**Kick-off: robotic pool cleaner, corded**

Our customer is a pool-equipment group that sells through dealers under its own label and reopens our price every year. It needs a cleaner for private pools that works unattended on floor, walls and waterline. This is a middle-priced product. Plan for 20,000 a year.

**Cleaning**
- Travel at 12 m/min or more, in both directions, and steer itself.
- Scrub a band at least 280 mm wide in each pass.
- Draw at least 15 m³/h through the filter.
- Hold 3 litres of leaves and sand. The owner must be able to empty it without turning the machine over.

**Given interfaces**
- The poolside supply exists: 24 V DC, 150 W continuous, 8 A at most, with the stop button on it.
- So does the floating cable: two cores, 8 mm across, 18 m long.

**Water**
- Watertight to IP68 at 3 m, in chlorinated or salt water, with long spells in the sun.
- It must not mark a vinyl liner, and must grip wet tile.

**Handling**
- No more than 12.5 kg without cable and water.
- People will lift it out still full of water: allow 250 N at the hand hold. In use the hold must also stand a 40 N pull forward or back.
- Packed, it must go into a space of 600 x 550 x 300 mm.
- Dealers change wearing parts with ordinary hand tools.

**Making it**
We have a tool room, a moulding hall, a machine shop and an assembly line. Our suppliers cover castings, sheet metal, extrusions, rubber, springs, textiles, foam, motors and electronics. With the price reopened yearly, I want standard bought parts wherever they will do, and no work on the line that needs a craftsman.

Please come back with a layout and a verdict on each point above.

---

**What 150 watts will run**

The supply decides more than anything else. 150 W at 24 V is 6.25 A. The pump must move water and also press the machine against a wall, so it gets the largest share: a 75 W motor, 0.25 N m at 2,800 rpm, drawing 4 A. Steering needs the two sides driven separately. I take two 42 mm planetary gear motors of 2.7 N m, rated 56 rpm at 1.1 A each, and count on 50 rpm. With the pump that makes 6.2 A, so the budget is spent. A fourth motor for a scrubbing brush is out, and it would need another shaft seal too. The brush must take its motion from the traction.

The board limits the pump to 4.4 A and each drive to 1.5 A, 7.4 A in all, which stays under the supply's 8 A.

**Where the pump goes**

One choice is a single large filter at one end and the pump at the other. With the jet 100 mm off centre and the axles 154 mm either side of the middle, one axle would get (154 + 100) / 308 = 82% of the thrust and the other 18%. On a wall the light end lets go first. So the pump stands upright in the middle, blowing out of the roof, with a filter basket on each side.

The two gear motors lie across the machine, back to back, on a line 80 mm above the floor. Their tops are at 101 mm and the pump motor starts at 103 mm. Motor, propeller and grille then bring the roof to 267 mm, inside the 300 mm limit.

At 2,800 rpm a propeller of 66 mm pitch would advance 3.1 m/s without slip. Through the 27 cm² between hub and duct that is 30 m³/h. I expect about 19 m³/h after slip and filter loss. That leaves at 1.9 m/s and pushes with 5.3 kg/s x 1.9 = 10 N.

**Ten newtons on a wall**

With so little thrust, weight under water has to be trimmed. The sealed motor box gives lift, and foam under the roof and in the handle's shoulders brings the weight in water to an estimated 4 N. To climb, the rollers then need a friction coefficient of at least 4 / 10 = 0.4. Hard wheels on wet tile are doubtful there, so I use four PVA foam rollers, 95 mm across and 140 mm long, which should also leave a liner unmarked.

Each side must drive a front and a rear roller. With gears of the pulleys' size, 64 mm at the pitch line, the 157 mm from motor to axle takes two intermediate wheels each way, eight in the machine, all open to sand. A toothed track does it with two idlers a side and also gives the machine a lugged edge. All its pulleys have 26 teeth, so roller and motor speeds are equal: 50 rpm on 95 mm is 0.25 m/s.

The track is moulded TPU, 20 mm wide and 4 mm thick, without cords. The idlers stretch it by 1.5%, which at a modulus of about 60 MPa gives 72 N. The slack side stays taut up to 2 x 72 N x 32 mm = 4.6 N m, above the motor's 3.6 N m peak. There is no tensioner to buy or set. The price is that any creep in the TPU costs tension. Peak torque needs 56 N, so only 22% may go. TPU can lose more, so that stays open: it needs cords, more stretch or a tensioner.

The rollers cannot pass much torque. Even with a friction coefficient of 1, 14 N on the floor at 47.5 mm is 0.7 N m for both sides together. The rest of the motors' torque is reserve for track flexing, sand in the wet bearings and the brush. I would trim it only after a sand test.

**Brush**

The right drive pulley's flange is a 50-tooth gear. It turns a pinion of 10 with an eccentric, which rocks the brush about a pivot 62 mm above the floor. That is 250 strokes a minute, about 11 mm each way at the fin tips. The quick stroke always runs against the travel and reaches 26 rad/s x 4.7 mm x 62 / 22.3 = 0.34 m/s. The machine does 0.25 m/s, so the fins wipe the floor both ways. If the brush jams, the mesh carries 3.6 N m / 37.5 mm = 96 N, and its 8 mm face width is for that case.

**Leaves out through the top**

A bag behind a floor hatch is cheaper, but the owner must turn the machine over. Instead two baskets lift out of the roof, leaning 9 degrees outward so that their feet clear the tops of the bulkheads. Water enters two slots under the machine at about 0.8 m/s, lifts a non-return flap and leaves through cloth. The outer wall of each basket is a door for emptying. The section inside is about 68 cm² over 27 cm, or 1.8 litres a basket.

A clogged cloth may put 4 to 5 kPa across the walls. They therefore have ribs and plug-in rims instead of more thickness, and partitions close the middle chamber toward the handle's slots.

**Keeping 3 metres of water out**

Three shafts leave one glass-filled polypropylene box. I don't bore seal seats in the moulding, because plastic would neither hold the fit nor cool the motors. Each shaft gets a turned aluminium carrier, anodised and bolted to the motor's face, with two 8 x 16 x 7 lip seals. They are ordered for 0.5 bar, and 3 m is 0.3 bar. At the pump's 2,800 rpm, catalogues allow a standard seal only about 0.2 bar, so the seal maker must confirm that one. The box's lid is underneath, and outside pressure presses it shut on a 3 mm cord squeezed by 0.7 mm. The board sits in a well in this lid and is plugged in while the lid lies beside the box. The cable is clamped to a mast on the box, so no pull reaches its plug.

**Handle**

It folds to get into the carton. Each leg turns on a slider that can be set 42 mm either way in the side panel. Setting the two legs to opposite ends should put the floats askew, to lead the machine along the waterline. The model can't do that yet: the bow would stand 11 degrees askew on hubs with half a millimetre of play. They need ball-shaped seats with about 4 mm of end play each, since the hubs are then 8 mm further apart. A sprung square locks leg to slider, and the same button frees both.

**Making and assembling**

At 20,000 a year nearly every plastic piece is injection moulded: ASA outside for the sun, ABS inside, acetal where things run wet. Walls are mostly 2.5 to 3.5 mm, with draft. Axles and seal carriers are turned. The foam sleeves are sawn from tube, and the brush carrier from an extruded profile.

The motor box is closed and tested first, then screwed into the chassis. Bulkheads, brush and axles follow. The tracks go on slack, and the idlers are pushed down and pinned. Handle, covers and end shells come next, then the skirts, whose ribs keep the idler pins in. The baskets drop in last.

**Verdicts**

- Travel, 12 m/min: met in both directions, 14.9 m/min at 50 rpm.
- Steering: to be tested. Two separate drives and a gyroscope on the board provide for it.
- Scrubbed band, 280 mm: met, 320 mm over the fins.
- Flow, 15 m³/h: to be tested; I expect 19. The chamber's seams may let 0.5 m³/h past the baskets with a clean cloth and 1.1 with a full one.
- Debris, 3 litres: met, about 3.7 litres gross, 3.3 of them above the open flaps.
- Emptying without turning over: met.
- Walls and waterline: to be tested. Grip of the foam is one open question. The other is the waterline, along which the handle can't lead the machine until its hubs have the ball-shaped seats.
- Vinyl liner: to be tested, though on a flat floor only foam and soft fins touch it.
- IP68 at 3 m: not shown for the pump's seals, at 0.3 bar against the catalogues' 0.2. Unless their maker confirms them, that shaft needs a seal for higher pressure. The rest is to be tested in a tank.
- Supply: the 8 A limit is met, with 7.4 A and 0.1 A for the board. The 150 W is to be tested: all three motors at rated torque take 149 W, and up to 2.5 W for the board makes 151, which is over. I count on the drives cruising well below that; if they don't, the motors' current limits must come down.
- Mass, 12.5 kg: met, 11 kg.
- Lift of 250 N: to be tested. With both sliders at one end, four of the eight screws from bulkheads to chassis carry about 50 N each, and I estimate 26 MPa in the handle's shoulders.
- Pull of 40 N: met at room temperature. At 250 mm it is 5 N m a side, about 9 MPa on the lock and 15 MPa on the slider's slot. If play puts it all on one side, both figures double, still below ASA's yield of about 45 MPa. At 60 °C in the sun that yield drops by about a third, to the slot's 30 MPa, so for that case the slider needs a longer tongue.
- Packing space: met for the machine, 522 x 484 x 267 mm with the handle folded and its sliders at the worst end. The cable leaves the roof at 262 mm, so it has 38 mm to bend over in; that is to be tried in the carton, with all 18 m coiled in.
- Dealer service: met for rollers, tracks, the brush behind them and the filter cloths. The cloths are bonded in: the inner one is changed with its panel, by four screws, and the outer one with its door. The door's pins run into blind holes and can't be driven out, so a notch in the cage bares 7 mm of each for pliers. Heads outside the wall could catch in the well, where the basket has about 4 mm a side. A new pin is gripped over 5 mm at about 23 MPa and lets go at 23 x 47 mm² x 0.25 = 270 N, or less if it is turned first. Two skirts and two side frames come off with twelve screws, and the idler pins pull out. A motor change is a different matter, since nearly everything above the chassis comes off first. The shaft seals and the motors' brushes wear too, so that stays open: will the buyer let dealers exchange the whole sealed unit?
- Standard bought parts: met for seals, pins and screws; missed for the motors, whose flanges and shafts are to drawing. A plain steel shaft would rust in the pool, and with a special shaft the motor is no longer a stock item, so I see no cheap cure: will the buyer accept these motors to drawing?
- Line work: to be tested. Each idler needs about 100 N to push it into place.
- Sun, chlorine and salt: to be tested. The button springs are ordered in 316 wire, because the 304 in stock suits salt pools less well. 316 is a little weaker, but it will do: with the button pressed, four working coils of 0.7 mm wire are squeezed from 17 to 5.5 mm and carry about 450 MPa. The wire's strength is about 1,600 MPa, and I allow 45% of that in shear, 720 MPa.
- Price: not costed.

The model below can't be released until the question about the motors is answered, since the seal carriers are made to their flanges and shafts. The points left open above on the track's tension, the pump's seals and the handle's seats and sliders must be settled first too.

design.py (build123d, millimetres) builds the pieces and their assembly, and ends with product, the parts list, where each made piece names the folder of its shop programs. Its other words: bodies: what moves as one, the first standing still; joins: how the copies of a body hold; joints: a tree, each at 0 in the pose drawn; stops: copies that meet at the end of a range; loops: pins that close a linkage; couples: gears, screws, belts and cables; rolls: how it runs on the floor; springs: their two ends; cables: drawn only; order: each copy with the way it comes from, and how far; show: about six seconds of the product at work; along: threaded on before the wire is fixed; limbs: a latch, tab or flap that bends as part of its piece; yearly: how many are made in a year; spec: the ratings, loads, sizes and flows of such a product; drives: what moves each axis; tools: tool points with their payload. Part 1 of 4:

FILE: design.py
"""Corded robotic pool cleaner: two tracks, four foam rollers, a central pump and two lift-out filter baskets.

X is travel, Y across, Z up. Shells stand about the middle of the robot's footprint and are drawn for the rear (+X)
or the far (+Y) side; the other copy is turned half round. Round pieces have their own axis along Z.
"""
import math
from bisect import bisect
from functools import cache

from build123d import *


WALL = 2.8  # covers
THIN = 2.5  # baskets, handle and ribs
DRAFT, SHUT_DRAFT = 1, 3.5  # degrees: of walls, and of edges where the mould's halves shut on each other
CORNER_R, ROOT_R = 1.4, 0.8  # inside corners between walls, and at the roots of ribs and teeth
SEAM = 0.5
SNUG, LAP_W, LAP_T = 0.15, 4, 1.7  # gap at the joints of the suction chamber; lips under the roof's seams
PILOT, CLEAR, BOSS, SINK = 2.8, 3.8, 7.5, 7.6  # for tapping screws 3.5: pilot, clearance, boss, room for the head
BIG_PILOT, BIG_CLEAR, BIG_BOSS = 3.4, 4.5, 9  # for tapping screws 4.2
SCREW_L, BIG_SCREW_L, SHORT_SCREW_L, LONG_SCREW_L = 13, 19, 9.5, 45

# Body
BODY_X, BODY_Y, BODY_Z = 191, 196, 266.5  # half length, half width, height
CROWN_X, CROWN_Y, WAIST_R = 550, 1150, 700  # radii of the top along and across, and of the sides in plan
SHOULDER_MID, SHOULDER_END, TUMBLE = 49, 33, 3  # the top corner at mid-length and at the nose; lean of the sides
BELLY_Z, BELLY_KNEE, BILGE = 101.5, 135, 41  # underside, where it sweeps up, lower corner
NOSE_R = 3.5
CENTRE_X = 79  # seam between the middle covers and the ends
COVER_Y, PANEL_Y = 78, 133  # seams across the top
FLANGE_X, FLANGE_Z = 75, 230  # the covers' flanges, under the edge of the lids
FLANGE_R = 1  # at their roots
COVER_SCREW_Z, COVER_SCREW_Y, PANEL_SCREW_Y = 238, 50, 105
SIDE_SCREWS, SIDE_SEAT = [(148, 232), (177.5, 156)], 74.5
ARCH_SCREWS = [(COVER_SCREW_Y, COVER_SCREW_Z), (PANEL_SCREW_Y, COVER_SCREW_Z), *SIDE_SCREWS]
TONGUE_W, CABLE_Y, CABLE_D = 22, 100, 8
CABLE_SLOT = 7.4
GROMMET_D, GROMMET_L, GROMMET_Z = 14, 8, 258.5  # in a collar under the cable's hole
OUTLET_D, OUTLET_BORE, OUTLET_Z, OUTLET_FOOT, SPOKES, OUTLET_SCREW_R = 73, 61, 260, 248, 16, 42
SILL_Z = 137.5  # foot of the side panels
HIP = [(CENTRE_X - 12, 151), (156, 167, 12), (164.3, 139)]  # seam between bezel and grille shell, seen from the side
HIP_LAP = [(200, 136), (168, 173)]  # and from the end, where the bezel laps over the shell
SPLIT = [(BODY_X + 14, 186), (125, 206), (CENTRE_X, 213)]  # seam under the lid's lip, running on as a groove
LIP_TOP = (113, 250)
MOUTH_Y, MOUTH_TOP, MOUTH_LOW, MOUTH_R = 148, 215.5, 139, 26
GRILLE_X, SLAT_X, SLATS, SLAT_PITCH, SLAT_T, RIB_PITCH = 164, 173, 7, 10.6, 2, 61.5
BEZEL_SCREW, WEEP_X, SLOT_PITCH, SLOT_ROOF, SLOT_LAND = (139, 127.5), 177, 27, 119.6, 179
VENTS, VENT_X, CORNER_VENT = (38.6, 116), 181.5, (175, 160.5)
WELL_Y, WELL_Z, WELL_LOW, WELL_FLOOR_X = 146, 219.3, 168, 116  # basket well: half width, rim, foot of its ears, edge of its floor
BAFFLE_X, BAFFLE_Z = 78.2, 216.6  # the bulkhead's ledge, which meets one on the basket
BODY_FLOAT_X, BODY_FLOAT_Y, BODY_FLOAT_Z, BODY_FLOAT_WIDEST, MAST_ROOM = 48, (52, 128), 157, 240, (20, 74)
SHELF_X, SHELF_Z, SHELF_HOLE, BELLY_SEAM_Y = 121, 202.5, (135, 165), 135  # beside the well, under the lid's lip
EAR_SCREWS, ACCESS_D = [(159, 208), (159, 176)], 8

# Filter baskets
LID = [(CENTRE_X, -169, 3), (172, -152.5, 9), (172, 152.5, 9), (CENTRE_X, 169, 3)]
LID_RIM, LID_PROUD, LID_SCREW = 4, 0.8, (45, 226.6)
LABEL = (141, 16, 70)
LATCH_W, LATCH_ROOT, LATCH_Z, LATCH_BARB, LATCH_BEND = 16, 224, 257.6, 2.2, 4.5
LATCH_ROOM, LUG_Y = 89, 60
BARB_END, BARB_Z, BARB_OUT = 118, 192, 2.1  # the cage's barbs for the lid, which stays on
LID_VENT_Y, LID_TAB_X, LID_TAB = 105, (119, 130), 1.8
BASKET_Y, BASKET_LOW, BASKET_FLOOR, FOOT_IN, FOOT_OUT = 139.5, 26.2, 36, 59, 94
ARCH_Z, ARCH_R, ARCH_ANGLE, SHOULDER_R, BASKET_OUT = 80, 110, 57, 6.5, 149  # the outer wall follows the roller
LEAN_FROM, LEAN_TO, LEAN_R, BASKET_IN = 93, 173, 15, 86  # the inner wall leans away from the motor box
BASKET_SCREW_Y, BASKET_SCREW_Z = 134.6, (70, 200)
LIFT_ANGLE = 9  # the baskets come out leaning away from the middle
INTAKE_X, INTAKE_W, INTAKE_L, INTAKE_LOW, INTAKE_TRAVEL = 76.5, 21, 200, 13, 6
FLAP_AXIS, FLAP_Y, FLAP_OPEN = (64, 41), 103, 65
DOOR_Y, DOOR_TOP, DOOR_GAP, DOOR_LAP, DOOR_RIB, PANE = 127, 202.5, 0.3, 3.5, 4, 40  # the outer wall is a door for emptying, with six panes across
HINGE, KNUCKLE_R, DOOR_PIN_L, SILL_OUT = (FOOT_OUT - THIN / 2, 48), 3.4, 24, 4
PAD_Y, PAD_Z, CATCH_W, CATCH_T, CATCH_L, CATCH_BARB, CATCH_TAB, CATCH_BEND, CATCH_SLOT = 39, (177, 192), 20, 1.8, 24, 1.7, 157, 5.5, 2.2
BASKET_RIM, RIM_LEAD = 12, 0.6  # depth of the rims inside door and panel, which keep the seams shut against the pump, and the door's lead-in
RAIL_RIB_Z, RAIL_RIB = 208, [(BASKET_OUT - 1, BASKET_Y - 1.5), (140, BASKET_Y - 1.5), (114.5, 50, 60)]  # behind the cage's top rail: its underside and half its plan
PANEL_RIB_T, FOOT_RIB, BAR_RIB = 2.4, (70, 129, 13), (156, 124, 14)  # across the panel's inside: height, half length and depth
CLOTH_SLOT = PANEL_RIB_T + 1  # in the inner cloth, for the rib on the panel's bar
CLOTH, OUTER_CLOTH_Y, INNER_CLOTH_Y, OUTER_CLOTH_LOW, INNER_CLOTH = 0.5, 120, 130, 53, (68, 38)  # the inner cloth's lengths below and above its bend
GASKET_W, GASKET_L, GASKET_T, GASKET_GRIP = 40, 286, 5, 1.8  # soft EPDM sponge of 8 kPa under each basket, and how far the nozzle squeezes it

# Running gear
AXLE_X, AXLE_Z = 154, 47.5
AXLE_D, AXLE_Y, AXLE_PLAY, AXLE_CHAMFER = 10, 204.3, 0.4, 1
ROLLER_D, ROLLER_L, ROLLER_GAP = 95, 140, 20
CORE_D, CORE_WALL, CORE_FROM, CORE_TO, CORE_FLANGE, CAP_FLANGE = 52, 3.4, 6.2, 156.5, 73, 64
CAP_R = 1.2  # at the roots of the cap's plug and hub; the core's mouth is chamfered to clear it
SLEEVE_BORE = 48  # stretched onto the core
SPLINES, SPLINE_D, SPLINE_L = 28, 48.4, 9
FLOOD_D, FLOOD_R = 5, 16  # six holes at each end let a roller fill and drain
TRACK_Y, TRACK_W, TRACK_T, LUG_H, COG_H, COGS = 173, 20, 4, 3.5, 3, 114
PULLEY_TEETH, PULLEY_R = 26, 30
DRIVE_Z, IDLER_X, IDLER_R = 80, 57, 17.5  # the stretched track then has the pulleys' pitch of 7.73
PIVOT_PIN_D, IDLER_PIN_L, CRANK_PIN_L = 6, 50, 45  # ISO 2338
TRACK_BITE, TRACK_SHORT = 2.5, 1.5  # idlers and rollers push the track out of its free shape by so much: 1.5% or 72 N, taut up to 5 N m
POST_D, LOCATING_POST, POST = 10, (33, 115), (84, 46)
FRAME_Y, FRAME_T, FRAME_RIM = 197.3, 3, 205.5  # side frame outboard of the track
HUB_D, HUB_Y, STUB_D = 16, 152.4, 12
MODULE, GEAR_TEETH, PINION_TEETH, SHIFT, BACKLASH = 1.5, 50, 10, 0.4, 0.3  # the brush makes five strokes for each turn of the drive
GEAR_W, GEAR_RIM_R, GEAR_PLAY = 8, 31.5, 0.6  # the teeth bear the motor's whole torque if the brush is blocked
CRANK_Z, THROW, ECCENTRIC_D = DRIVE_Z - MODULE * (GEAR_TEETH + PINION_TEETH) / 2, 4.7, 19
ARM_Y, ARM_T, ARM_PIVOT_Z, BRUSH_Z, BRUSH_SCREW_X = 167.4, 4, 62, 12.5, 9
BRUSH_Y, BRUSH_W, STRIP_W, STRIP_Z = ARM_Y - 2, 26, 10, (11.5, 14)  # the carrier's half length and width, and the back of the strip in it
FIN_X, FIN_W, FIN_T, FIN_PITCH, FINS = 2.2, 13, 1.4, 15, 21  # two rows

# Chassis
TUB_X, TUB_Y, TUB_Z, TUB_WALL, TUB_KNEE, TUB_RIM, TUB_RIM_X = 101, 164.5, 20, 3, 55, 103, 120
TUB_SCREWS = [(67.5, 127), (67.5, 113)]
DRAIN, DRAIN_D, DRAIN_T, DRAIN_SPIGOT, DRAIN_SEAT, SPRUE = (35, 110), 50, 1.5, 6.2, TUB_Z - 1.2, (24, 0)
RIM_SLOPE = 0.5  # degrees, of the chassis' low rims and the grille shells' soles on them
BULKHEAD_X = FLANGE_X - WALL - 0.2
STRUT = [(BULKHEAD_X - 2.5, 226), (BULKHEAD_X - 2.5, 178), (48, 112), (48, 57.5)]  # from the arch down to the motor box's rim
BRACE_Z, BRACE_T, BRACE = 226, 2, [(68, -2), (67, 3, 2), (40, 9, 20)]  # the rib across each partition: height, thickness, and its depth at places along it
STOP_W, STOP_L, STOP_LEAD = 9, 8, 1.5  # the bulkheads' stops behind the ends of that rib

# Skirts and guards
SKIRT_Y, SKIRT_IN, SKIRT_LOW, SKIRT_R = 220, 160, 34, 2700  # the outer face is bowed in plan
SKIRT = [(0, 124, 300), (82, 116, 200), (182, 91.5, 17), (185, 10)]
HUMP_X, HUMP_Z = 82, 147
BEAD_X, BEAD_Z, BEAD_H = 119, 48, 1.3  # along the skirt's lower edge
SKIRT_SCREW, SKIRT_SEAT = (28, 100), 212.5
SKIRT_PEG = (AXLE_X - 14, AXLE_Z)  # enters a slot in the side frame
GUARD = [(130.5, 82, 26), (167, 82, 22), (189, 59, 3), (196, 59, 3), (196, 40, 24), (170, 17.5, 20), (130.5, 36, 24)]
GUARD_FACE = [(138, 76, 17), (163, 76, 12), (182, 50, 8), (193, 49, 2), (193, 40, 20), (169.5, 21, 17), (138, 38, 18)]  # raised above a bevel
GUARD_IN, GUARD_KNEE, GUARD_OUT, GUARD_R, GUARD_CREST = 210.5, 215, 225, 330, (157, 50)
GUARD_SCREWS = [(151, 69), (172, 41)]

# Handle
PIVOT_Z, SLOT_X, SLOT_H, SLOT_BOSS, SLOT_Y = 183, 55, 13, (70, 21), 198.5
RACK_Y, RACK_PITCH, NOTCH_Y, PAWL_W, PAWL_H, PAWL_Y = 186.5, 21, 190, 8, 21, 182.5
KEEPER, KEEPER_SCREW_X = (31, 29, 3), 8.6  # width, height and thickness of the plate behind the rack
HANDLE_SEAM = [(215.5, 153), (218.3, PIVOT_Z), (223, 233), (228, 278), (230, 307), (227.5, 336), (216.5, 362), (200, 385.5), (175, 408.5), (146, 423), (119, 429), (78, 432.5)]
# along the seam: distance, half width, height of the cover, depth of the bow
LEG = [(7, 5, 7, 9), (8.5, 9.5, 9, 11), (12, 15, 11, 12.4), (19, 20.5, 12.2, 13.6), (30, 23, 12.5, 15), (45, 23, 12.5, 15.5), (85, 23.3, 12.7, 10), (150, 24, 11.7, 10), (200, 24, 11, 11), (236, 24, 11, 11)]
SHOULDER = [(194, 12, 6, 6), (198, 19.5, 8, 8), (203, 23.4, 14, 10.3), (209, 24.5, 25.5, 13.5), (217, 25.6, 30, 16), (234, 27.4, 31, 17.5), (270, 29, 31, 17.5), (320, 29, 32.5, 17), (343, 29, 31.5, 17), (356, 28, 29.5, 17.5), (366, 25.5, 26, 17), (371, 20, 17, 15)]
COLLAR_Y, GRIP_Z, GRIP_W, GRIP_H = 113.5, 433, 34, 27.5
HANDLE_SCREWS = [(216, 215), (361, 211)]  # height, and where the head bears
POCKET_D, POCKET_L, POCKET_SHORT = 8, 24, 0.45  # drilled after moulding, short of the seat by what the point adds at the head's rim
COVER_PILOTS = 231.3, 231.5  # where their holes end
GRIP_Y, GRIP_WALL, GRIP_FLARE = 79, 3, 6
COLLAR_RIB_X, COLLAR_RIB = 19, [(GRIP_Y, 400), (148, 400), (148, 411), (116, 450, 20), (GRIP_Y, 451)]  # two inside each shoulder, and their outline
TOP_SCREW, SCOOP_W = (453, 122), 14
BUTTON_D, BUTTON_Y, BUTTON_TRAVEL = 26, 242, 6
SPRING_D, SPRING_WIRE, SPRING_Y, SPRING_FREE = 11, 0.7, 201, 17  # four working coils, and one closed at each end
FLOAT = [(236, 24.9, 28.5, 15), (275, 26.5, 28.5, 15), (297, 26.5, 21, 14.7)]  # no larger, so that on a wall all lift peels with 1 N m against the jet's 2 N m
SLIDER_D, SLIDER_HEAD, SLIDER_Y, STEM_D = 29, 34, (215.2, 218.7), 7.5  # hub, head, and where the head begins and ends
LOCK_W, LOCK_Y = 18, (212.5, 224.3)  # the square stands 5.3 deep in the cover, which gives 21 MPa at 12 N m

# Motor unit
BOX_X, BOX_Y, BOX_LOW, BOX_TOP, BOX_WALL = 38, 135, 54, 150, 3.5  # inside, at the rim
TOWER_X, TOWER_Y, TOWER_Z = 34.6, 43, 200
BOX_R = BOX_WALL / 2  # inside corners
RIM_X, RIM_Y, CORD, CORD_DEPTH = 54.5, 151.5, 3, 2.3
LID_SCREWS = [(sx * 49.5, y) for sx in (-1, 1) for y in (-100, -60, -20, 20, 60, 100)] + [(sx * 32, sy * 146.5) for sx in (-1, 1) for sy in (-1, 1)]
BOX_MOUNT, BOX_DOWEL = (49.5, 136), 7
TRAY_X, TRAY_Y, TRAY_LOW = BOX_X - 2.4, 88, 28  # the lid's well for the board, whose air lifts the robot low down
MOTOR_Y, MOTOR_D, GEARBOX_L, CAN_L, MOTOR_SHAFT, MOTOR_PCD, MOTOR_CLEAR = 134, 42, 50, 65, 27, 28, 4.3
SEAT_X, SEAT_LOW, SEAT_TOP = 21, 58, 102
CARRIER_AF, CARRIER_T, SPIGOT_D, SPIGOT_L, SEAL_BOSS, SEAL_FLOOR = 45, 3, 35, 4.5, 19.6, 3
RING_CORD, RING_W, RING_DEPTH = 2, 2.7, 1.5  # O-ring 35 x 2 under each carrier, squeezed by a quarter
SHAFT_D, REGISTER_D, REGISTER_H, SEAL_D, SEAL_W = 8, 12, 2.5, 16, 7  # seal DIN 3760 8 x 16 x 7
PIN_D, PIN_Y = 3, 156.5
PUMP_D, PUMP_L, PUMP_SHAFT = 63, 95, 40
DUCT_Z, DUCT_POST = 219.5, (27, 34)
PROP_D, PROP_Z, PROP_HUB, PROP_BLADES, PROP_PITCH = 58.5, 222, 15, 3, 66
BOARD_W, BOARD_ENDS, BOARD_R, BOARD_T, BOARD_EDGE, BOARD_Z = 64, (-40, 56), 3, 1.6, 5, TRAY_LOW + 7.5
SOCKET_D, SOCKET_Y, SOCKET_FLAT, TERMINAL = 17, CABLE_Y + 10, 7.8, 14  # the socket stands aside, so that the cable is slack below its clamp
CLAMP_Z, CLAMP_H, CLAMP_X, CLAMP_BITE, MAST_X, MAST_T = 240, 12, 9.5, 1.2, 17.5, 2.6
HEADERS = {"supply": (-18, 33, 0), "pump": (4, 33, 0), "right drive": (-26, -2, 270), "left drive": (26, -6, 90), "probe": (-5, -35, 0)}  # pin 1 and turn
SUPPLY_HEADER, PUMP_HEADER, DRIVE_HEADER, PROBE_HEADER = (7.92, 10.9), (3.96, 10.9), (2.5, 7), (2, 6)  # leads' pitch and height of JST VH 3-way, VH 2-way, XH and PH
PROBE, PROBE_SEAT, PROBE_EAR, PROBE_LEAD = (12, -79), 7, 2, 12  # the leak probe's screw, its boss, its ear, and how far off its lead leaves
BUSH_L, BUSH_WALL = 9, 1
BOX_FACE, CORD_OUT = MOTOR_Y + SPIGOT_L, 3.9  # seat of the seal carriers; from the box's inner face to the middle of its gasket
SIDES = [Rot(0, 0, 0), Rot(0, 0, 180)]


def tan(degrees):
    return math.tan(math.radians(degrees))


def polar(r, degrees, about=(0, 0)):
    return about[0] + r * math.cos(math.radians(degrees)), about[1] + r * math.sin(math.radians(degrees))


def spot(axis, u, v, w):
    """The point that lies at w along the axis; u, v are the other two coordinates in their natural order."""
    return Vector({"x": (w, u, v), "y": (u, w, v), "z": (u, v, w)}[axis])


def both(u, v):
    return [(u, v), (-u, v)]


def four(u, v):
    return [(u, v), (-u, v), (-u, -v), (u, -v)]


def oblong(u0, u1, v0, v1, r=0):
    return [(u0, v0, r), (u1, v0, r), (u1, v1, r), (u0, v1, r)]


def mirrored(half):
    """Corners with u >= 0, completed by their mirror image."""
    return [*half, *((-p[0], *p[1:]) for p in half[::-1] if p[0])]


def outline(corners, place, grow=0.0):
    """A closed wire through corners (u, v, radius), moved outward by grow; place turns u, v into a point."""
    points, count = [Vector(*c[:2]) for c in corners], len(corners)
    hand = math.copysign(1, sum(points[k - 1].cross(points[k]).Z for k in range(count)))
    ways = [(points[(k + 1) % count] - points[k]).normalized() for k in range(count)]
    turns = [math.atan2(ways[k - 1].cross(ways[k]).Z, ways[k - 1].dot(ways[k])) for k in range(count)]
    out = [Vector(w.Y, -w.X) * hand for w in ways]
    points = [p + (out[k - 1] + out[k]) * (grow / (1 + math.cos(turns[k]))) for k, p in enumerate(points)]
    radii = [max(c[2] + grow * math.copysign(1, t * hand), 0.4) if len(c) > 2 and c[2] else 0 for c, t in zip(corners, turns)]
    backs = [r * math.tan(abs(t) / 2) for r, t in zip(radii, turns)]
    need = [(backs[k] + backs[(k + 1) % count]) / (points[(k + 1) % count] - points[k]).length for k in range(count)]
    backs = [b if max(need[k - 1], need[k]) < 1 + 1e-6 else 0.97 * b / max(need[k - 1], need[k]) for k, b in enumerate(backs)]
    at, edges = lambda p: place(p.X, p.Y), []
    for k, p in enumerate(points):
        start, end, following = p - ways[k - 1] * backs[k], p + ways[k] * backs[k], points[(k + 1) % count] - ways[k] * backs[(k + 1) % count]
        if backs[k]:
            edges.append(Edge.make_three_point_arc(at(start), at(p + (ways[k] - ways[k - 1]).normalized() * backs[k] * math.tan(abs(turns[k]) / 4)), at(end)))
        if (following - end).length > 1e-4:
            edges.append(Edge.make_line(at(end), at(following)))
    return Wire(edges)


def lofted(axis, levels, ruled=True):
    """A solid through levels (place along the axis, corners, grow)."""
    return Solid.make_loft([outline(corners, lambda u, v: spot(axis, u, v, w), grow) for w, corners, grow in levels], ruled)


def prism(axis, corners, start, end, draft=0, grow=0.0):
    """An extrusion from start to end that narrows by the draft."""
    if draft:
        return lofted(axis, [(start, corners, grow), (end, corners, grow - abs(end - start) * tan(draft))])
    return Solid.extrude(Face(outline(corners, lambda u, v: spot(axis, u, v, start), grow)), spot(axis, 0, 0, end - start))


def peg(axis, at, d, start, end, draft=0):
    """A round boss or hole, d across at start, that narrows by the draft."""
    base, length = Plane(spot(axis, *at, start), z_dir=spot(axis, 0, 0, end - start)), abs(end - start)
    return Solid.make_cone(d / 2, d / 2 - length * tan(draft), length, base) if draft else Solid.make_cylinder(d / 2, length, base)


def pilot(axis, at, start, end, d=PILOT):
    """The hole for a tapping screw, drafted from its mouth at start."""
    return peg(axis, at, d, start, end, 0.55)


def slab(x0=-400, x1=400, y0=-400, y1=400, z0=-100, z1=600):
    return Solid.make_box(x1 - x0, y1 - y0, z1 - z0, Plane((x0, y0, z0)))


def revolved(corners, angle=360):
    """The half section (radius, z), revolved about Z."""
    return Solid.revolve(Face(outline(corners, lambda r, z: Vector(r, 0, z))), angle, Axis.Z)


def turned(corners, mode=Mode.ADD):
    """Inside a BuildPart: revolves the half section (radius, z) about Z."""
    revolve(Face(outline(corners, lambda r, z: Vector(r, 0, z))), Axis.Z, mode=mode)


def rounded(solid, way, radius, which=lambda edge: True):
    """The solid with a radius round its end face toward that axis."""
    return solid.fillet(radius, solid.faces().sort_by(way)[-1].edges().filter_by(which))


def blend(body, other, radius, which=lambda edge: True):
    """The two joined, with a radius in the corners where they meet."""
    joined = body + other
    return joined.fillet(radius, new_edges(body, other, combined=joined).filter_by(which))


def edges_at(part, z, within=math.inf):
    """The edges of a round piece that lie level at z, no further out than within."""
    return [edge for edge in part.edges() if all(abs((edge @ t).Z - z) < 0.001 and math.hypot((edge @ t).X, (edge @ t).Y) < within for t in (0, 0.4, 1))]


def cushion(x, half, low, high, top_r, low_r, sag, lean=0.0):
    """A section of the body across X: crowned top and bottom, round corners, sides that lean in toward the top."""
    roof, floor = lambda y: Vector(x, y, high - y * y / (2 * CROWN_Y)), lambda y: Vector(x, y, low + sag * y * y)
    a, d = half - lean - top_r, half - low_r
    crest, keel = roof(a) + Vector(0, top_r, -top_r * a / CROWN_Y), floor(d) + Vector(0, low_r, low_r * 2 * sag * d)
    down = (keel - crest).normalized()
    b, c = crest + down * top_r * 0.92, keel - down * low_r * 0.92
    corner = lambda p, tip, q: [p, p + (tip - p) * 0.56, q + (tip - q) * 0.56, q]
    side = [corner(roof(a), crest, b), [b, c], corner(c, keel, floor(d))]
    other = [[Vector(p.X, -p.Y, p.Z) for p in poles[::-1]] for poles in side[::-1]]
    runs = [[roof(-a), roof(0) * 2 - (roof(a) + roof(-a)) / 2, roof(a)], *side, [floor(d), floor(0) * 2 - (floor(d) + floor(-d)) / 2, floor(-d)], *other]
    return Wire([Edge.make_bezier(*poles) for poles in runs])


def top_z(x, y):
    return BODY_Z - x * x / (2 * CROWN_X) - y * y / (2 * CROWN_Y)


def belly_z(x):
    past = max(abs(x) - BELLY_KNEE, 0)
    return BELLY_Z + abs(x) / 40 + 0.42 * past * past / (past + 22)


@cache
def skin(inset=0.0, start=CENTRE_X - 12, end=BODY_X):
    """The body's outer shape from start to end along X, or what lies inset within it."""
    end, sections = end - inset * (end == BODY_X), []
    for k in range(11):
        x = start + (end - start) * k / 10
        share, sweep = (x / BODY_X) ** 2, (max(abs(x) - BELLY_KNEE, 0) / (BODY_X - BELLY_KNEE)) ** 2
        top, side, low = (inset * math.hypot(1, slope) for slope in (x / CROWN_X, x / WAIST_R, belly_z(x + 0.5) - belly_z(x - 0.5)))
        shoulder = SHOULDER_MID + (SHOULDER_END - SHOULDER_MID) * share
        sections.append(cushion(x, BODY_Y - x * x / (2 * WAIST_R) - side, belly_z(x) + low, top_z(x, 0) - top, shoulder - inset, BILGE - inset, (0.3 + 2.7 * sweep) / 10000, TUMBLE))
    body = Solid.make_loft(sections)
    return body.fillet(NOSE_R - inset, body.faces().sort_by(Axis.X)[-1].edges()) if inset <= 0 and end >= BODY_X else body


def middle(inset=0.0):
    return skin(inset, -CENTRE_X - 11, CENTRE_X + 11)


@cache
def mouth(grow=0.0, start=BODY_X + 5, end=GRILLE_X - 5):
    """The opening in the bezel, narrowing toward the grille."""
    grows = [(x, grow - (BODY_X - x) * tan(2 * DRAFT)) for x in (start, end)]
    return Solid.make_loft([cushion(x, MOUTH_Y + g, MOUTH_LOW - g, MOUTH_TOP + g, MOUTH_R + g, MOUTH_R + g, 1 / (2 * CROWN_Y)) for x, g in grows], True)


# Middle covers


def flange_holes(places):
    return [peg("x", at, CLEAR, s * (FLANGE_X - WALL - 1), s * (CENTRE_X + 25)) for at in places for s in (-1, 1)]


def tongue(grow=0.0):
    return [(TONGUE_W / 2 + grow, COVER_Y + grow, 4 - grow), (TONGUE_W / 2 + grow, CABLE_Y + TONGUE_W / 2 + grow, TONGUE_W / 2 + grow)]


def top_strip(plan, y0, y1):
    """Inside a BuildPart: the piece of the roof within plan, with a flange at each end from y0 to y1."""
    add(middle())
    add(middle(WALL), mode=Mode.SUBTRACT)
    add(prism("z", plan, FLANGE_Z, BODY_Z + 5), mode=Mode.INTERSECT)
    for s in (-1, 1):
        web = prism("z", oblong(s * FLANGE_X, s * (FLANGE_X - WALL), y0 + 1, y1 - 1), BODY_Z, FLANGE_Z, 0.6, 0.3)
        add(web & middle(WALL / 2))
        fillet(edges(Select.NEW).filter_by(lambda edge: edge.length > 2 * WALL), FLANGE_R)


def roof_vents():
    """Two notches in the outlet's ring let the air out from under the roof."""
    return prism("z", oblong(-2, 2, -OUTLET_D / 2 - 1, OUTLET_D / 2 + 1), OUTLET_FOOT, OUTLET_Z + 1.5, DRAFT)


def make_top_cover():
    edge = CENTRE_X - SEAM
    with BuildPart() as cover:
        top_strip(mirrored([(edge, -COVER_Y), (edge, COVER_Y), *tongue()]), -COVER_Y, COVER_Y)
        add(peg("z", (0, 0), OUTLET_D + 2, BODY_Z, OUTLET_Z - 5, 12) & middle(WALL / 2))
        fillet(cover.edges(Select.NEW), FLANGE_R)
        for k in range(3):  # bosses for the outlet grille
            at = polar(OUTLET_SCREW_R, 120 * k)
            add(peg("z", at, BOSS, top_z(*at) - 1, OUTLET_FOOT + THIN, DRAFT))
            add(pilot("z", at, OUTLET_FOOT + THIN, top_z(*at) - 2), mode=Mode.SUBTRACT)
        with BuildSketch(Plane.XZ):  # the countersunk outlet
            seat = OUTLET_BORE / 2 + THIN + 0.2
            Polygon((0, OUTLET_FOOT), (seat + 0.2, OUTLET_FOOT), (seat, OUTLET_Z), (OUTLET_D / 2 + 0.8, BODY_Z + 1), (0, BODY_Z + 1), align=None)
        revolve(axis=Axis.Z, mode=Mode.SUBTRACT)
        add(roof_vents(), mode=Mode.SUBTRACT)
        add(peg("z", (0, CABLE_Y), GROMMET_D + 4, GROMMET_Z + 2, GROMMET_Z - GROMMET_L, DRAFT))
        add([peg("z", (0, CABLE_Y), CABLE_D + 1, FLANGE_Z, BODY_Z), peg("z", (0, CABLE_Y), GROMMET_D - 0.4, GROMMET_Z, FLANGE_Z, -0.6)], mode=Mode.SUBTRACT)
        add(peg("z", (0, CABLE_Y), CABLE_D + 1, GROMMET_Z + 1.5, BODY_Z, -25), mode=Mode.SUBTRACT)  # flared, so that no edge chafes the cable
        add(prism("z", oblong(-CABLE_SLOT / 2, CABLE_SLOT / 2, CABLE_Y, CABLE_Y + TONGUE_W), BODY_Z, FLANGE_Z, -0.6), mode=Mode.SUBTRACT)  # the cable is laid in from the side
        add(flange_holes(both(COVER_SCREW_Y, COVER_SCREW_Z)), mode=Mode.SUBTRACT)
    return cover.part


def top_panel(notch):
    edge, seam, reach = CENTRE_X - SEAM, COVER_Y + SEAM, BULKHEAD_X - WALL - 1
    with BuildPart() as panel:
        top_strip(mirrored([(edge, PANEL_Y), (edge, seam), *notch]), seam, PANEL_Y)
        for x0, x1 in [(-reach, -TONGUE_W / 2 - 5), (TONGUE_W / 2 + 5, reach)] if notch else [(-reach, reach)]:  # lip under the top cover
            lip = (slab(x0, x1, seam - LAP_W, seam + 1, FLANGE_Z) & middle(WALL + SNUG)) + (slab(x0, x1, seam, seam + THIN, FLANGE_Z) & middle(WALL / 2))
            add(lip - middle(WALL + SNUG + LAP_T))
        if notch:  # finger that closes the cable's slot
            add((slab(SEAM - CABLE_SLOT / 2, CABLE_SLOT / 2 - SEAM, CABLE_Y + CABLE_D / 2 + SEAM, CABLE_Y + TONGUE_W, FLANGE_Z) & middle()) - middle(WALL))
        add(flange_holes([(PANEL_SCREW_Y, COVER_SCREW_Z)]), mode=Mode.SUBTRACT)
    return panel.part


def make_top_panel():
    return top_panel([])


def make_cable_panel():
    return top_panel(tongue(SEAM))


def make_body_float():
    """Hangs under each roof panel, forked round the cable's mast; the pair trims the robot to about 4 N under water."""
    inner, outer = BODY_FLOAT_Y
    plan = mirrored([(*MAST_ROOM, 3), (MAST_ROOM[0], outer, 6), (BODY_FLOAT_X, outer, 6), (BODY_FLOAT_X, inner, 6)])
    with BuildPart() as foam:
        add([prism("z", plan, BODY_FLOAT_WIDEST, end, DRAFT) for end in (BODY_FLOAT_Z, BODY_Z)])
        add(middle(WALL), mode=Mode.INTERSECT)
        add(slab(y1=COVER_Y + SEAM + LAP_W, z0=BODY_FLOAT_WIDEST + 10), mode=Mode.SUBTRACT)
    return foam.part


def make_outlet_grille():
    r, low = OUTLET_BORE / 2, OUTLET_FOOT
    with BuildPart() as grille:
        turned([(r - 0.2, low), (r + THIN + 3, low), (r + THIN + 3, low + THIN), (r + THIN + 0.1, low + THIN), (r + THIN - 0.1, OUTLET_Z), (r, OUTLET_Z)])
        turned([(0, OUTLET_Z), (7, OUTLET_Z, 0.8), (7.2, low + 3), (5, low + 3), (4.8, OUTLET_Z - 2), (0, OUTLET_Z - 2)])
        with PolarLocations(0, SPOKES):
            add(prism("x", [(-0.9, low + 3), (0.9, low + 3), (0.65, OUTLET_Z - 0.3), (-0.65, OUTLET_Z - 0.3)], 6, r + 1))
        with BuildSketch(Plane.XY.offset(low)):  # ears
            with PolarLocations(OUTLET_SCREW_R - 3, 3):
                SlotCenterToCenter(6, 10)
            with PolarLocations(OUTLET_SCREW_R, 3):
                Circle(CLEAR / 2, mode=Mode.SUBTRACT)
        extrude(amount=THIN)
    return grille.part


def slot_boss(inset=0.0):
    x, z = SLOT_BOSS
    return prism("y", oblong(-x, x, PIVOT_Z - z, PIVOT_Z + z, z), SLOT_Y - inset, SLOT_Y - 14, -8, -1 - inset)


def side_pins(s):
    """Screw holes in the side panel's flange, with their spot faces."""
    return [peg("x", at, CLEAR, s * (FLANGE_X - WALL - 1), s * FLANGE_X) + peg("x", at, SINK, s * SIDE_SEAT, s * (CENTRE_X + 25), -DRAFT) for at in SIDE_SCREWS]


def make_side_panel():
    slot = oblong(-SLOT_X, SLOT_X, PIVOT_Z - SLOT_H / 2, PIVOT_Z + SLOT_H / 2, SLOT_H / 2)
    with BuildPart() as panel:
        add(middle())
        add(slot_boss())
        add(middle(WALL) + slot_boss(WALL), mode=Mode.SUBTRACT)
        add(prism("y", oblong(SEAM - CENTRE_X, CENTRE_X - SEAM, SILL_Z, 300), PANEL_Y + SEAM, BODY_Y + 9, 0.5, 0.25), mode=Mode.INTERSECT)
        add(slab(z1=SILL_Z + 0.35), mode=Mode.SUBTRACT)
        reach = [(PANEL_Y + 2, 300), (PANEL_Y + 2, 226), (170, 222), (172, SILL_Z + 6), (BODY_Y, SILL_Z + 5), (BODY_Y, 300)]
        for s in (-1, 1):  # flanges for the bulkheads
            web = prism("z", [(s * (FLANGE_X - 0.5), PANEL_Y), (s * FLANGE_X + s * 0.3, BODY_Y + 1), (s * (FLANGE_X - WALL - 0.15), BODY_Y + 1), (s * (FLANGE_X - WALL + 0.5), PANEL_Y)], SILL_Z, 300)
            add(web & prism("x", reach, -100, 100) & middle(WALL / 2))
            fillet(panel.edges(Select.NEW).filter_by(lambda edge: edge.length > 2 * WALL), FLANGE_R)
        seam, r, half = PANEL_Y + SEAM, CROWN_X - WALL, BULKHEAD_X - WALL - 1
        centre = (0, top_z(0, PANEL_Y) - WALL - SNUG - r)
        lip = peg("y", centre, 2 * r, seam + 0.5, seam - LAP_W, DRAFT) + (middle(WALL / 2) & slab(y0=seam))
        lip -= peg("y", centre, 2 * (r - LAP_T), seam - LAP_W, BODY_Y, DRAFT)
        add(lip & prism("y", oblong(-half, half, FLANGE_Z, 300), seam + 20, seam - LAP_W, DRAFT))  # lip under the roof panel
        add(prism("y", slot, SLOT_Y - 1, RACK_Y, DRAFT, 4.4))  # rack behind the slot
        fillet(panel.edges(Select.NEW), FLANGE_R)
        add(prism("y", slot, SLOT_Y + 1, RACK_Y - 1, -0.5), mode=Mode.SUBTRACT)
        add([prism("y", oblong(k * RACK_PITCH - PAWL_W / 2, k * RACK_PITCH + PAWL_W / 2, PIVOT_Z - PAWL_H, PIVOT_Z + PAWL_H), NOTCH_Y, RACK_Y - 1, -DRAFT, 0.15) for k in range(-2, 3)], mode=Mode.SUBTRACT)
        add(side_pins(1) + side_pins(-1), mode=Mode.SUBTRACT)
    return panel.part


def make_bulkhead():
    """Arch that stands in the chassis and carries covers, side panels and grille shell."""
    back = BULKHEAD_X - WALL
    edge = [(tub_y(z) - TUB_WALL - SNUG, z) for z in (TUB_RIM - 2, SILL_Z + SEAM)]
    with BuildPart() as arch:
        add(prism("x", mirrored([*edge, (BODY_Y, SILL_Z + SEAM), (BODY_Y, 300)]), back, BULKHEAD_X) & middle(WALL + FLANGE_R))
        add([prism("x", oblong(-WELL_Y, WELL_Y, 60, BAFFLE_Z - 0.5, 8), back - 1, BULKHEAD_X + 1), slab(z0=top_z(BULKHEAD_X, 0) - WALL - FLANGE_R - 0.05)], mode=Mode.SUBTRACT)
        add(prism("x", oblong(0.4 - WELL_Y, WELL_Y - 0.4, BAFFLE_Z, WELL_Z), BULKHEAD_X - 0.5, BAFFLE_X, 0.6))  # closes the well's rim toward the middle
        fillet(arch.edges(Select.NEW).sort_by(Axis.Z)[-1], FLANGE_R)
        add([prism("x", oblong(s * (BASKET_Y + 1), s * (WELL_Y - 0.45), BAFFLE_Z + 0.05, WELL_Z - 0.05), BAFFLE_X - 1, CENTRE_X + LID_RIM - 0.6, 0.6) for s in (-1, 1)])
        for s in (-1, 1):  # stiffening ribs and lugs for the chassis screws
            add(prism("x", oblong(s * (WELL_Y + 0.5), s * (WELL_Y + 3), 108, 222), back + 1, back - 12, DRAFT))
            fillet(arch.edges(Select.NEW).sort_by(lambda edge: abs(edge.center().Y))[-1], FLANGE_R)
            for x, z in TUB_SCREWS:
                wall = tub_y(z - 3.4) - TUB_WALL
                add(prism("x", oblong(s * (WELL_Y + 2), s * wall, z - 3.4, z + 3.4), back + 1, x - 3.4, 0.6))
                add(pilot("y", (x, z), s * wall, s * (WELL_Y + 2)), mode=Mode.SUBTRACT)
        add(prism("x", oblong(-WELL_Y + 9, WELL_Y - 9, 224.5, 227), back + 1, back - 12, DRAFT))
        fillet(arch.edges(Select.NEW), FLANGE_R)
        tip, low, high = tub_y(BRACE_Z) - TUB_WALL - SNUG, BRACE_Z - THIN / 2, BRACE_Z + THIN / 2
        stop = [(tip - STOP_W, low), (tip - STOP_LEAD, low), (tip, low + STOP_LEAD), (tip, high), (tip - STOP_W, high)]
        add([prism("x", [(s * y, z) for y, z in stop], back + 1, back - STOP_L, 0.6) for s in (-1, 1)])  # hold the partitions out against the pump's suction
        add(prism("y", [*((x + 2, z) for x, z in STRUT), *((x - 2, z) for x, z in STRUT[::-1])], -4, 4))
        for y, z in ARCH_SCREWS + EAR_SCREWS:
            for at in both(y, z):
                add(peg("x", at, BOSS, back + 1, BULKHEAD_X - 11.5, DRAFT))
                add(pilot("x", at, BULKHEAD_X - 11.5, BULKHEAD_X + 1), mode=Mode.SUBTRACT)
    return arch.part


# Ends


def under_hip(grow=0.0):
    """All that lies below and behind the seam between bezel and grille shell."""
    y, start = HIP_LAP[0][0], HIP[0][0]
    return prism("y", [*HIP, (HIP[-1][0], 50), (start, 50)], -250, 250, grow=grow) & prism("x", mirrored([(y, 40), *HIP_LAP]), start - 2, GRILLE_X + 5, 0.6, grow + 0.5)


def over_split(grow=0.0):
    """All that belongs to the lid's lip rather than to the bezel."""
    return prism("y", [*SPLIT[:2], LIP_TOP, (LIP_TOP[0], 300), (SPLIT[0][0], 300)], -250, 250, grow=grow)


def lid_room(grow=0.0, low=WELL_Z, back=0.0, least_r=0.0):
    """The lid's plan as a solid; back lengthens it toward the middle of the robot, and least_r rounds its tight corners further."""
    plan = [(x - back, y * (1 + back / 950), max(r, least_r)) if x == CENTRE_X else (x, y, r) for x, y, r in LID]
    return prism("z", plan, 275, low, 0.6, grow + 0.4)


def well_opening():
    return prism("x", oblong(-WELL_Y, WELL_Y, 90, 130), BULKHEAD_X - 4, WELL_FLOOR_X, SHUT_DRAFT)


def well_wall(s, grow=0.0):
    """One of the well's side walls, at more than its full length and height."""
    back, front = BULKHEAD_X - 10, GRILLE_X - 1
    return prism("z", [(back, s * (WELL_Y + 0.1)), (front, s * (WELL_Y - 1)), (front, s * (WELL_Y + WALL)), (back, s * (WELL_Y + 1.9))], 90, 300, grow=grow)


def shell_rooms():
    """The well and the rooms beside it, with round corners."""
    rooms = (skin(WALL) & slab(x1=GRILLE_X - WALL, z1=WELL_Z + 3)) - [well_wall(1), well_wall(-1)]
    at_wall = lambda edge: all(abs(abs((edge @ t).Y) - WELL_Y) < WALL + 0.1 or (edge @ t).X > GRILLE_X - WALL - 0.1 for t in (0, 0.5, 1))
    return [room.fillet(CORNER_R, [edge for edge in room.edges() if at_wall(edge) and edge.center().Z < WELL_Z]) for room in rooms.solids()]


def ear_room(s, deeper=0.0):
    """Outboard of the well's side wall, between its ear and the end wall."""
    plan, start = oblong(BULKHEAD_X + WALL, GRILLE_X - WALL, WELL_LOW - 0.5, 240), WELL_Y + WALL + CORNER_R
    room = prism("y", plan, s * start, s * 215, -0.6)
    return room + prism("y", plan, s * start, s * (start - deeper)) if deeper else room


def shelf_holes():
    return [peg("z", (SHELF_HOLE[0], s * SHELF_HOLE[1]), 8, SHELF_Z - WALL - 1, 260, -0.6) for s in (-1, 1)]


def make_grille_shell():
    """Basket well with the louvres on its outer wall; its belly and lower corners show under the bezel."""
    inner = GRILLE_X - WALL
    with BuildPart() as shell:
        add(skin() & under_hip(-0.3) & slab(x0=CENTRE_X + 0.2))
        sole = lambda y: oblong(-y, y, TUB_RIM + SNUG, TUB_RIM + SNUG + WALL + 0.4)  # lies on the chassis' rim
        add([prism("x", sole(tub_y(TUB_RIM) + 0.8), CENTRE_X + 0.2, TUB_RIM_X + 2, RIM_SLOPE), prism("x", sole(tub_y(TUB_RIM) - TUB_WALL - 0.3), BULKHEAD_X, CENTRE_X + 0.2)])
        add(slab(inner, GRILLE_X, z1=WELL_Z) & skin(WALL + 0.4))
        add([well_wall(s, CORNER_R + 0.3) & slab(BULKHEAD_X, inner + 1, z0=TUB_RIM + SNUG, z1=WELL_Z) & skin(WALL / 2) for s in (-1, 1)])
        add(shell_rooms(), mode=Mode.SUBTRACT)
        for s in (-1, 1):  # ears for the bulkhead, and shelves beside the well
            add(slab(BULKHEAD_X, BULKHEAD_X + WALL, *sorted((s * (WELL_Y + 1), s * 166)), WELL_LOW, WELL_Z))
            fillet(shell.edges(Select.NEW).filter_by(Axis.Z), CORNER_R)
            add(ear_room(s), mode=Mode.SUBTRACT)
            add(prism("y", oblong(SHELF_X, inner + 1, SHELF_Z - WALL, SHELF_Z), s * (WELL_Y + 1), s * BODY_Y, 0.6) & skin(WALL + 0.6))
            fillet(shell.edges(Select.NEW).filter_by(lambda edge: edge.length > 20), ROOT_R)
            add(slab(CENTRE_X + 45, BODY_X, s * BELLY_SEAM_Y - SEAM / 2, s * BELLY_SEAM_Y + SEAM / 2, z1=MOUTH_LOW) - skin(0.3), mode=Mode.SUBTRACT)
        add([well_opening(), *shelf_holes()], mode=Mode.SUBTRACT)
        louvres = []
        for k in range(SLATS):
            off = k - (SLATS - 1) / 2
            z, bow = (MOUTH_TOP + MOUTH_LOW) / 2 + off * SLAT_PITCH, off * 2.4 + 0.1
            edge = lambda x, t: Wire([Edge.make_three_point_arc((x, -150, z - bow + t), (x, 0, z + t), (x, 150, z - bow + t)), Edge.make_line((x, 150, z - bow + t), (x, 150, z - bow - t)),
                                      Edge.make_three_point_arc((x, 150, z - bow - t), (x, 0, z - t), (x, -150, z - bow - t)), Edge.make_line((x, -150, z - bow - t), (x, -150, z - bow + t))])
            louvres.append(Solid.make_loft([edge(GRILLE_X - 1, SLAT_T / 2 + 0.1), edge(SLAT_X + 1, SLAT_T / 2 - 0.15)], True))
        ribs = [prism("x", oblong(k * RIB_PITCH + s - 0.8, k * RIB_PITCH + s + 0.8, 130, 225), GRILLE_X - 0.5, GRILLE_X + 4, DRAFT) for k in range(-2, 3) for s in (-2.3, 2.3)]
        add(louvres[0].fuse(*louvres[1:], *ribs) & mouth(-0.5) & peg("z", (SLAT_X - 2400, 0), 4800, 100, 250))
        add(peg("x", (0, BEZEL_SCREW[1]), 5.2, GRILLE_X - 1, SLAT_X, 2))  # foot of the sprue
        for at in both(*BEZEL_SCREW):
            add(peg("x", at, BOSS, inner + 1, GRILLE_X - 11.5, DRAFT))
            add(pilot("x", at, GRILLE_X - 11.5, GRILLE_X + 1), mode=Mode.SUBTRACT)
        for y, z in EAR_SCREWS:  # the driver passes through the end wall, whose lower holes then locate the bezel
            add([hole for at in both(y, z) for hole in (peg("x", at, CLEAR, BULKHEAD_X - 1, FLANGE_X + 1), peg("x", at, ACCESS_D, inner - 1, GRILLE_X + 1))], mode=Mode.SUBTRACT)
    return shell.part


@cache
def nose():
    """The hollow end of the body with its mouth, from which bezel and lip are cut."""
    with BuildPart() as end:
        add(skin())
        add(rounded(skin(WALL, CENTRE_X - 14) - mouth(WALL, BODY_X + 1, GRILLE_X + 0.3), Axis.X, CORNER_R), mode=Mode.SUBTRACT)
        add(mouth(), mode=Mode.SUBTRACT)
        add(lid_room(SEAM, back=20), mode=Mode.SUBTRACT)
    return end.part


def bezel_slots():
    """Drain slots in the underside, between ribs; the roof of each ends in a blunt land."""
    slots = []
    for k in range(-4, 5):
        roof, land = SLOT_ROOF + k * k * 0.28, SLOT_LAND + k * k * 0.32
        side = [(GRILLE_X, 100), (BODY_X + 1, 100), (BODY_X + 1, roof + 0.3), (land, roof), (land - 0.1, roof + 5), (GRILLE_X, roof + 5)]
        slots.append(prism("y", side, -BODY_Y, BODY_Y) & prism("z", oblong(GRILLE_X + 6, BODY_X + 2, k * SLOT_PITCH - 12.2, k * SLOT_PITCH + 12.2), roof + 5, 100, -DRAFT))
    return slots


def weep_holes():
    """They drain the floor of the mouth into the slots."""
    return [peg("z", (WEEP_X, k * SLOT_PITCH), 3, 90, MOUTH_LOW + 9) for k in range(-4, 5)]

def bezel_sinks():
    return [peg("x", at, SINK + 0.4, GRILLE_X + WALL, BODY_X + 1, -DRAFT) for at in both(*BEZEL_SCREW)]


def cheek_walls():
    """They close the cheeks toward the lid's lip, but for a slot that passes over the well's end wall."""
    wall = (over_split(THIN + 0.2) - over_split(0.2)) & slab(z0=SPLIT[1][1] + 3) & skin(WALL / 2)
    return wall - lid_room(SEAM + 0.4, WELL_Z - 1, 20) - slab(y0=-176, y1=176, z1=WELL_Z + 0.6)


def make_bezel():
    with BuildPart() as bezel:
        add(nose())
        add([under_hip(0.2), over_split(0.2), slab(x1=CENTRE_X + 0.2)], mode=Mode.SUBTRACT)
        add(slab(z1=belly_z(GRILLE_X + 2.2)), mode=Mode.SUBTRACT)  # land for the gate
        (x0, z0), (x1, z1) = SPLIT[1:]
        add(prism("y", [(x0 + 1, z0 - 0.5), (x0 + 1, z0 + 0.2), (x1 - 1, z1 + 0.5), (x1 - 1, z1 - 0.2)], -250, 250) - skin(0.25), mode=Mode.SUBTRACT)
        add(cheek_walls())
        add(bezel_slots(), mode=Mode.SUBTRACT)
        for at in both(*BEZEL_SCREW):
            add(peg("x", at, SINK + 5.4, BODY_X - 1, GRILLE_X, DRAFT) & skin(WALL / 2))
            add(peg("x", at, CLEAR, GRILLE_X - 1, GRILLE_X + 5), mode=Mode.SUBTRACT)
        add(bezel_sinks(), mode=Mode.SUBTRACT)
        for at in both(*EAR_SCREWS[1]):  # hollow pegs that brace the cheeks and are long enough to bend into their holes
            add(peg("x", at, ACCESS_D + 0.3, BODY_X - 1, GRILLE_X - 6, 0.6) - peg("x", at, 4, BODY_X - WALL, GRILLE_X - 7, -0.6))
        add(weep_holes(), mode=Mode.SUBTRACT)
    return bezel.part


def lip_vents():
    places = [(VENT_X, s * y) for y in VENTS for s in (-1, 1)] + [(CORNER_VENT[0], s * CORNER_VENT[1]) for s in (-1, 1)]
    return [peg("z", at, 3, 207 if abs(at[1]) > MOUTH_Y else top_z(*at) - WALL - 2, 300) for at in places]


def lip_notches():
    return lid_room(LID_TAB + 0.3) & slab(x1=LID_TAB_X[1] + 0.3)


def make_lid_lip():
    seat = LID[1][0] - LID_RIM + 0.2
    with BuildPart() as lip:
        add(nose() & over_split(-0.2))
        add(slab(z0=top_z(LID[1][0] + 1.8, 0)), mode=Mode.SUBTRACT)  # land for the gate
        add(lip_notches(), mode=Mode.SUBTRACT)
        for at in both(*LID_SCREW):
            add(peg("x", at, BOSS, BODY_X - 1, seat, DRAFT) & skin(WALL / 2))
            add(pilot("x", at, seat, BODY_X - WALL), mode=Mode.SUBTRACT)
        add(lip_vents(), mode=Mode.SUBTRACT)
    return lip.part


def lid_windows():
    """Openings in the lid's tabs that the basket's barbs catch in."""
    return [slab(BASKET_IN + THIN - 0.3, BARB_END + 0.3, *sorted((s * (BASKET_Y - 1), s * 200)), BARB_Z - 0.2, BARB_Z + 7) for s in (-1, 1)]


def lid_throat(grow=0.0):
    return oblong(BASKET_IN + THIN - grow, BASKET_OUT - THIN + grow, 2 * THIN + 0.5 - BASKET_Y - grow, BASKET_Y - 2 * THIN - 0.5 + grow, 4)


def latch_slots(start=CENTRE_X - 3):
    """They free the latch from the lid's inner wall."""
    return [prism("z", oblong(start, BASKET_IN + 1, s * LATCH_W / 2, s * (LATCH_W / 2 + 1.5)), LATCH_ROOT, 275, -0.6) for s in (-1, 1)]


def lid_vents():
    """Let the air out from under the window: two notches in the inner wall, and one at the crown into the latch's pocket."""
    wall = CENTRE_X + LID_RIM - 0.4
    return [prism("z", oblong(x0, x1, y - 4.5, y + 4.5), top_z(x1, y) - deep, 275, -0.6) for x0, x1, y, deep in ((wall, wall + 4, -LID_VENT_Y, 11), (wall, wall + 4, LID_VENT_Y, 11), (LATCH_ROOM - 2, LATCH_ROOM + 4, 0, 5.5))]


def make_lid_frame():
    rebate = LID[1][0] - LID_RIM + 0.5
    with BuildPart() as frame:
        add(lid_room() & skin(-LID_PROUD))
        add((lid_room(LID_TAB) & slab(*LID_TAB_X) & skin()) - skin(THIN))  # tabs that lie in the lip's edge
        add(skin(4.6) - lid_room(-LID_RIM + 0.2, WELL_Z - 1), mode=Mode.SUBTRACT)
        add(lid_room(-LID_RIM + 0.5) - skin(1.8), mode=Mode.SUBTRACT)  # rebate for the window
        add(prism("z", oblong(rebate - 2, rebate + 0.5, -7, 7), WELL_Z, 275, -DRAFT) - skin(1.8), mode=Mode.SUBTRACT)  # clears the window's gate
        add(rounded(lid_room(-LID_RIM - THIN, WELL_Z + THIN, least_r=LID[1][2]), -Axis.Z, CORNER_R), mode=Mode.SUBTRACT)
        add(prism("z", lid_throat(), WELL_Z - 1, WELL_Z + 5), mode=Mode.SUBTRACT)
        add(peg("z", (BASKET_OUT - THIN / 2, 0), 7, WELL_Z - 1, WELL_Z + 0.8, 5), mode=Mode.SUBTRACT)  # clears the cage's gate
        for s in (-1, 1):
            add(prism("z", oblong(CENTRE_X + LID_RIM + 0.3, BARB_END + 6, s * (BASKET_Y + 0.1), s * (BASKET_Y + 2.9)), WELL_Z + 1, BARB_Z - 4.5, 0.55))
            fillet(frame.edges(Select.NEW).sort_by(lambda edge: abs(edge.center().Y))[-1], CORNER_R)
            add(prism("z", oblong(BASKET_IN + 7, BARB_END + 6, s * (BASKET_Y - 2 * THIN - 0.5), s * (BASKET_Y - THIN - 0.55)), WELL_Z + 1, WELL_Z - 4, 6))  # backs the cage's wall, so that the catch is 1.3 to 1.7 whatever the width
        stop, half = GRILLE_X - WALL - 0.2, LATCH_W / 2 + 1.5
        for y in (-LUG_Y, LUG_Y):  # lugs on the well's end wall, which keep the latch engaged
            add(lofted("z", [(WELL_Z + 0.5, oblong(stop - 7, stop, y - 1.3, y + 1.3), 0), (WELL_Z - 6, oblong(stop - 6, stop - 1.6, y - 1.1, y + 1.1), 0)]))
        add(prism("z", oblong(BASKET_IN - 2, LATCH_ROOM + 3, -half - 3, half + 3), WELL_Z, BODY_Z, 0.6) & skin(1.8))  # closed pocket behind the latch
        add(prism("z", oblong(BASKET_IN - 0.3, LATCH_ROOM - 0.2, -half, half), LATCH_ROOT, 275, -0.6), mode=Mode.SUBTRACT)
        barb = [(CENTRE_X + 1.5, LATCH_Z), (CENTRE_X - LATCH_BARB, LATCH_Z), (CENTRE_X - LATCH_BARB, LATCH_Z - 0.5), (CENTRE_X + 0.8, LATCH_Z - 4), (CENTRE_X + 1.5, LATCH_Z - 4)]
        add(prism("y", barb, 1 - LATCH_W / 2, LATCH_W / 2 - 1))  # catches under the top cover
        add(prism("z", oblong(CENTRE_X + 0.8, CENTRE_X + 3.2, 1 - LATCH_W / 2, LATCH_W / 2 - 1, 1), LATCH_Z + 2, LATCH_Z + 6, 5))  # thumb rib
        add(lid_windows() + latch_slots() + lid_vents(), mode=Mode.SUBTRACT)
        add([peg("x", at, CLEAR, 160, 175) for at in both(*LID_SCREW)], mode=Mode.SUBTRACT)
    return frame.part


def make_lid_window():
    x, w, l = LABEL
    with BuildPart() as window:
        add(lid_room(-LID_RIM + 0.2) & skin(-LID_PROUD))
        add(skin(1.7), mode=Mode.SUBTRACT)
        add(prism("z", oblong(x - w / 2, x + w / 2, -l / 2, l / 2, 2), WELL_Z, 275) - skin(0.5 - LID_PROUD), mode=Mode.SUBTRACT)
        add(prism("z", oblong(CENTRE_X, LATCH_ROOM, -LATCH_W / 2 - 1.5, LATCH_W / 2 + 1.5, 2), WELL_Z, 275), mode=Mode.SUBTRACT)  # room for the latch
    return window.part


# Skirts


@cache
def skirt_body(inset=0.0):
    """The skirt's outer shape with its hump, or what lies inset within it."""
    levels, bow = [], peg("z", (0, SKIRT_Y - SKIRT_R), 2 * (SKIRT_R - inset), -20, 200)
    for depth in (-2, 3, 9, 16, 26, 40, SKIRT_Y - SKIRT_IN + inset):
        fade = math.exp(-depth / 12)
        levels.append((SKIRT_Y - depth, mirrored(SKIRT), 7 * (1 - fade) + depth / 30 - inset * math.hypot(1, 0.6 * fade)))
    main = lofted("y", levels, False) & bow
    main = rounded(main, Axis.Y, 4 - inset, lambda edge: edge.center().Z > 20)
    hump = [(SKIRT_Y - 2 - inset, mirrored([(0, SKIRT[0][1] - 0.5, 300), (HUMP_X, SKIRT[1][1] - 0.5, 3), (HUMP_X + 1, 80)]), -1.4 * inset),
            (SKIRT_Y - 16 - inset / 2, mirrored([(0, HUMP_Z - 5, 300), (HUMP_X - 1, HUMP_Z - 11, 3), (HUMP_X + 11, 80)]), -1.25 * inset),
            (SKIRT_Y - 38, mirrored([(0, HUMP_Z + 6, 300), (HUMP_X - 3, HUMP_Z + 3, 3), (HUMP_X + 24, 80)]), -1.1 * inset)]
    tuck = [(100, 0), (SKIRT_Y - 14 - inset, 0), (SKIRT_Y + 1 - inset, 52), (SKIRT_Y + 1, 300), (100, 300)]
    return (main + lofted("y", hump, False)) & prism("x", tuck, -250, 250)


def skirt_arch(grow=0.0):
    """Room in the skirt's nose for roller and track."""
    return prism("x", [(150, 0), (150, 104), (SKIRT_IN + 1, 104, 5), (165, 82, 16), (203, 73, 9), (205, 0)], -250, 250, grow=grow)


def skirt_clearance(grow=0.0):
    """Room for the body, which the skirt lies against."""
    rear = skin(-SEAM - grow, -0.5, 175) & slab(x0=0)
    return rear + rear.rotate(Axis.Z, 180)


def guard_outline(side, corners=GUARD):
    return [(side * x, *rest) for x, *rest in corners]


def guard_seats(inset=0.0):
    return [prism("y", guard_outline(s), GUARD_IN - inset, SKIRT_Y + 12, -DRAFT, inset + 0.4) for s in (-1, 1)]


def skirt_bead():
    section = [(-6, SKIRT_LOW - 1), (-4.4, SKIRT_LOW - 1), (BEAD_H + 0.6, BEAD_Z, 4), (-1.5, BEAD_Z + 5), (-6, BEAD_Z + 5)]
    bowed = lofted("x", [(x, [(SKIRT_Y - x * x / (2 * SKIRT_R) + out, *rest) for out, *rest in section], 0) for x in range(-160, 161, 40)], False)
    return bowed & prism("y", mirrored([(BEAD_X + 20, SKIRT_LOW - 9), (BEAD_X - 8, BEAD_Z + 19)]), SKIRT_Y - 8, SKIRT_Y + 2, 40, 3)


def skirt_sinks():
    return [peg("y", at, SINK, SKIRT_SEAT + WALL, SKIRT_Y + 1, -DRAFT) for at in both(*SKIRT_SCREW)]
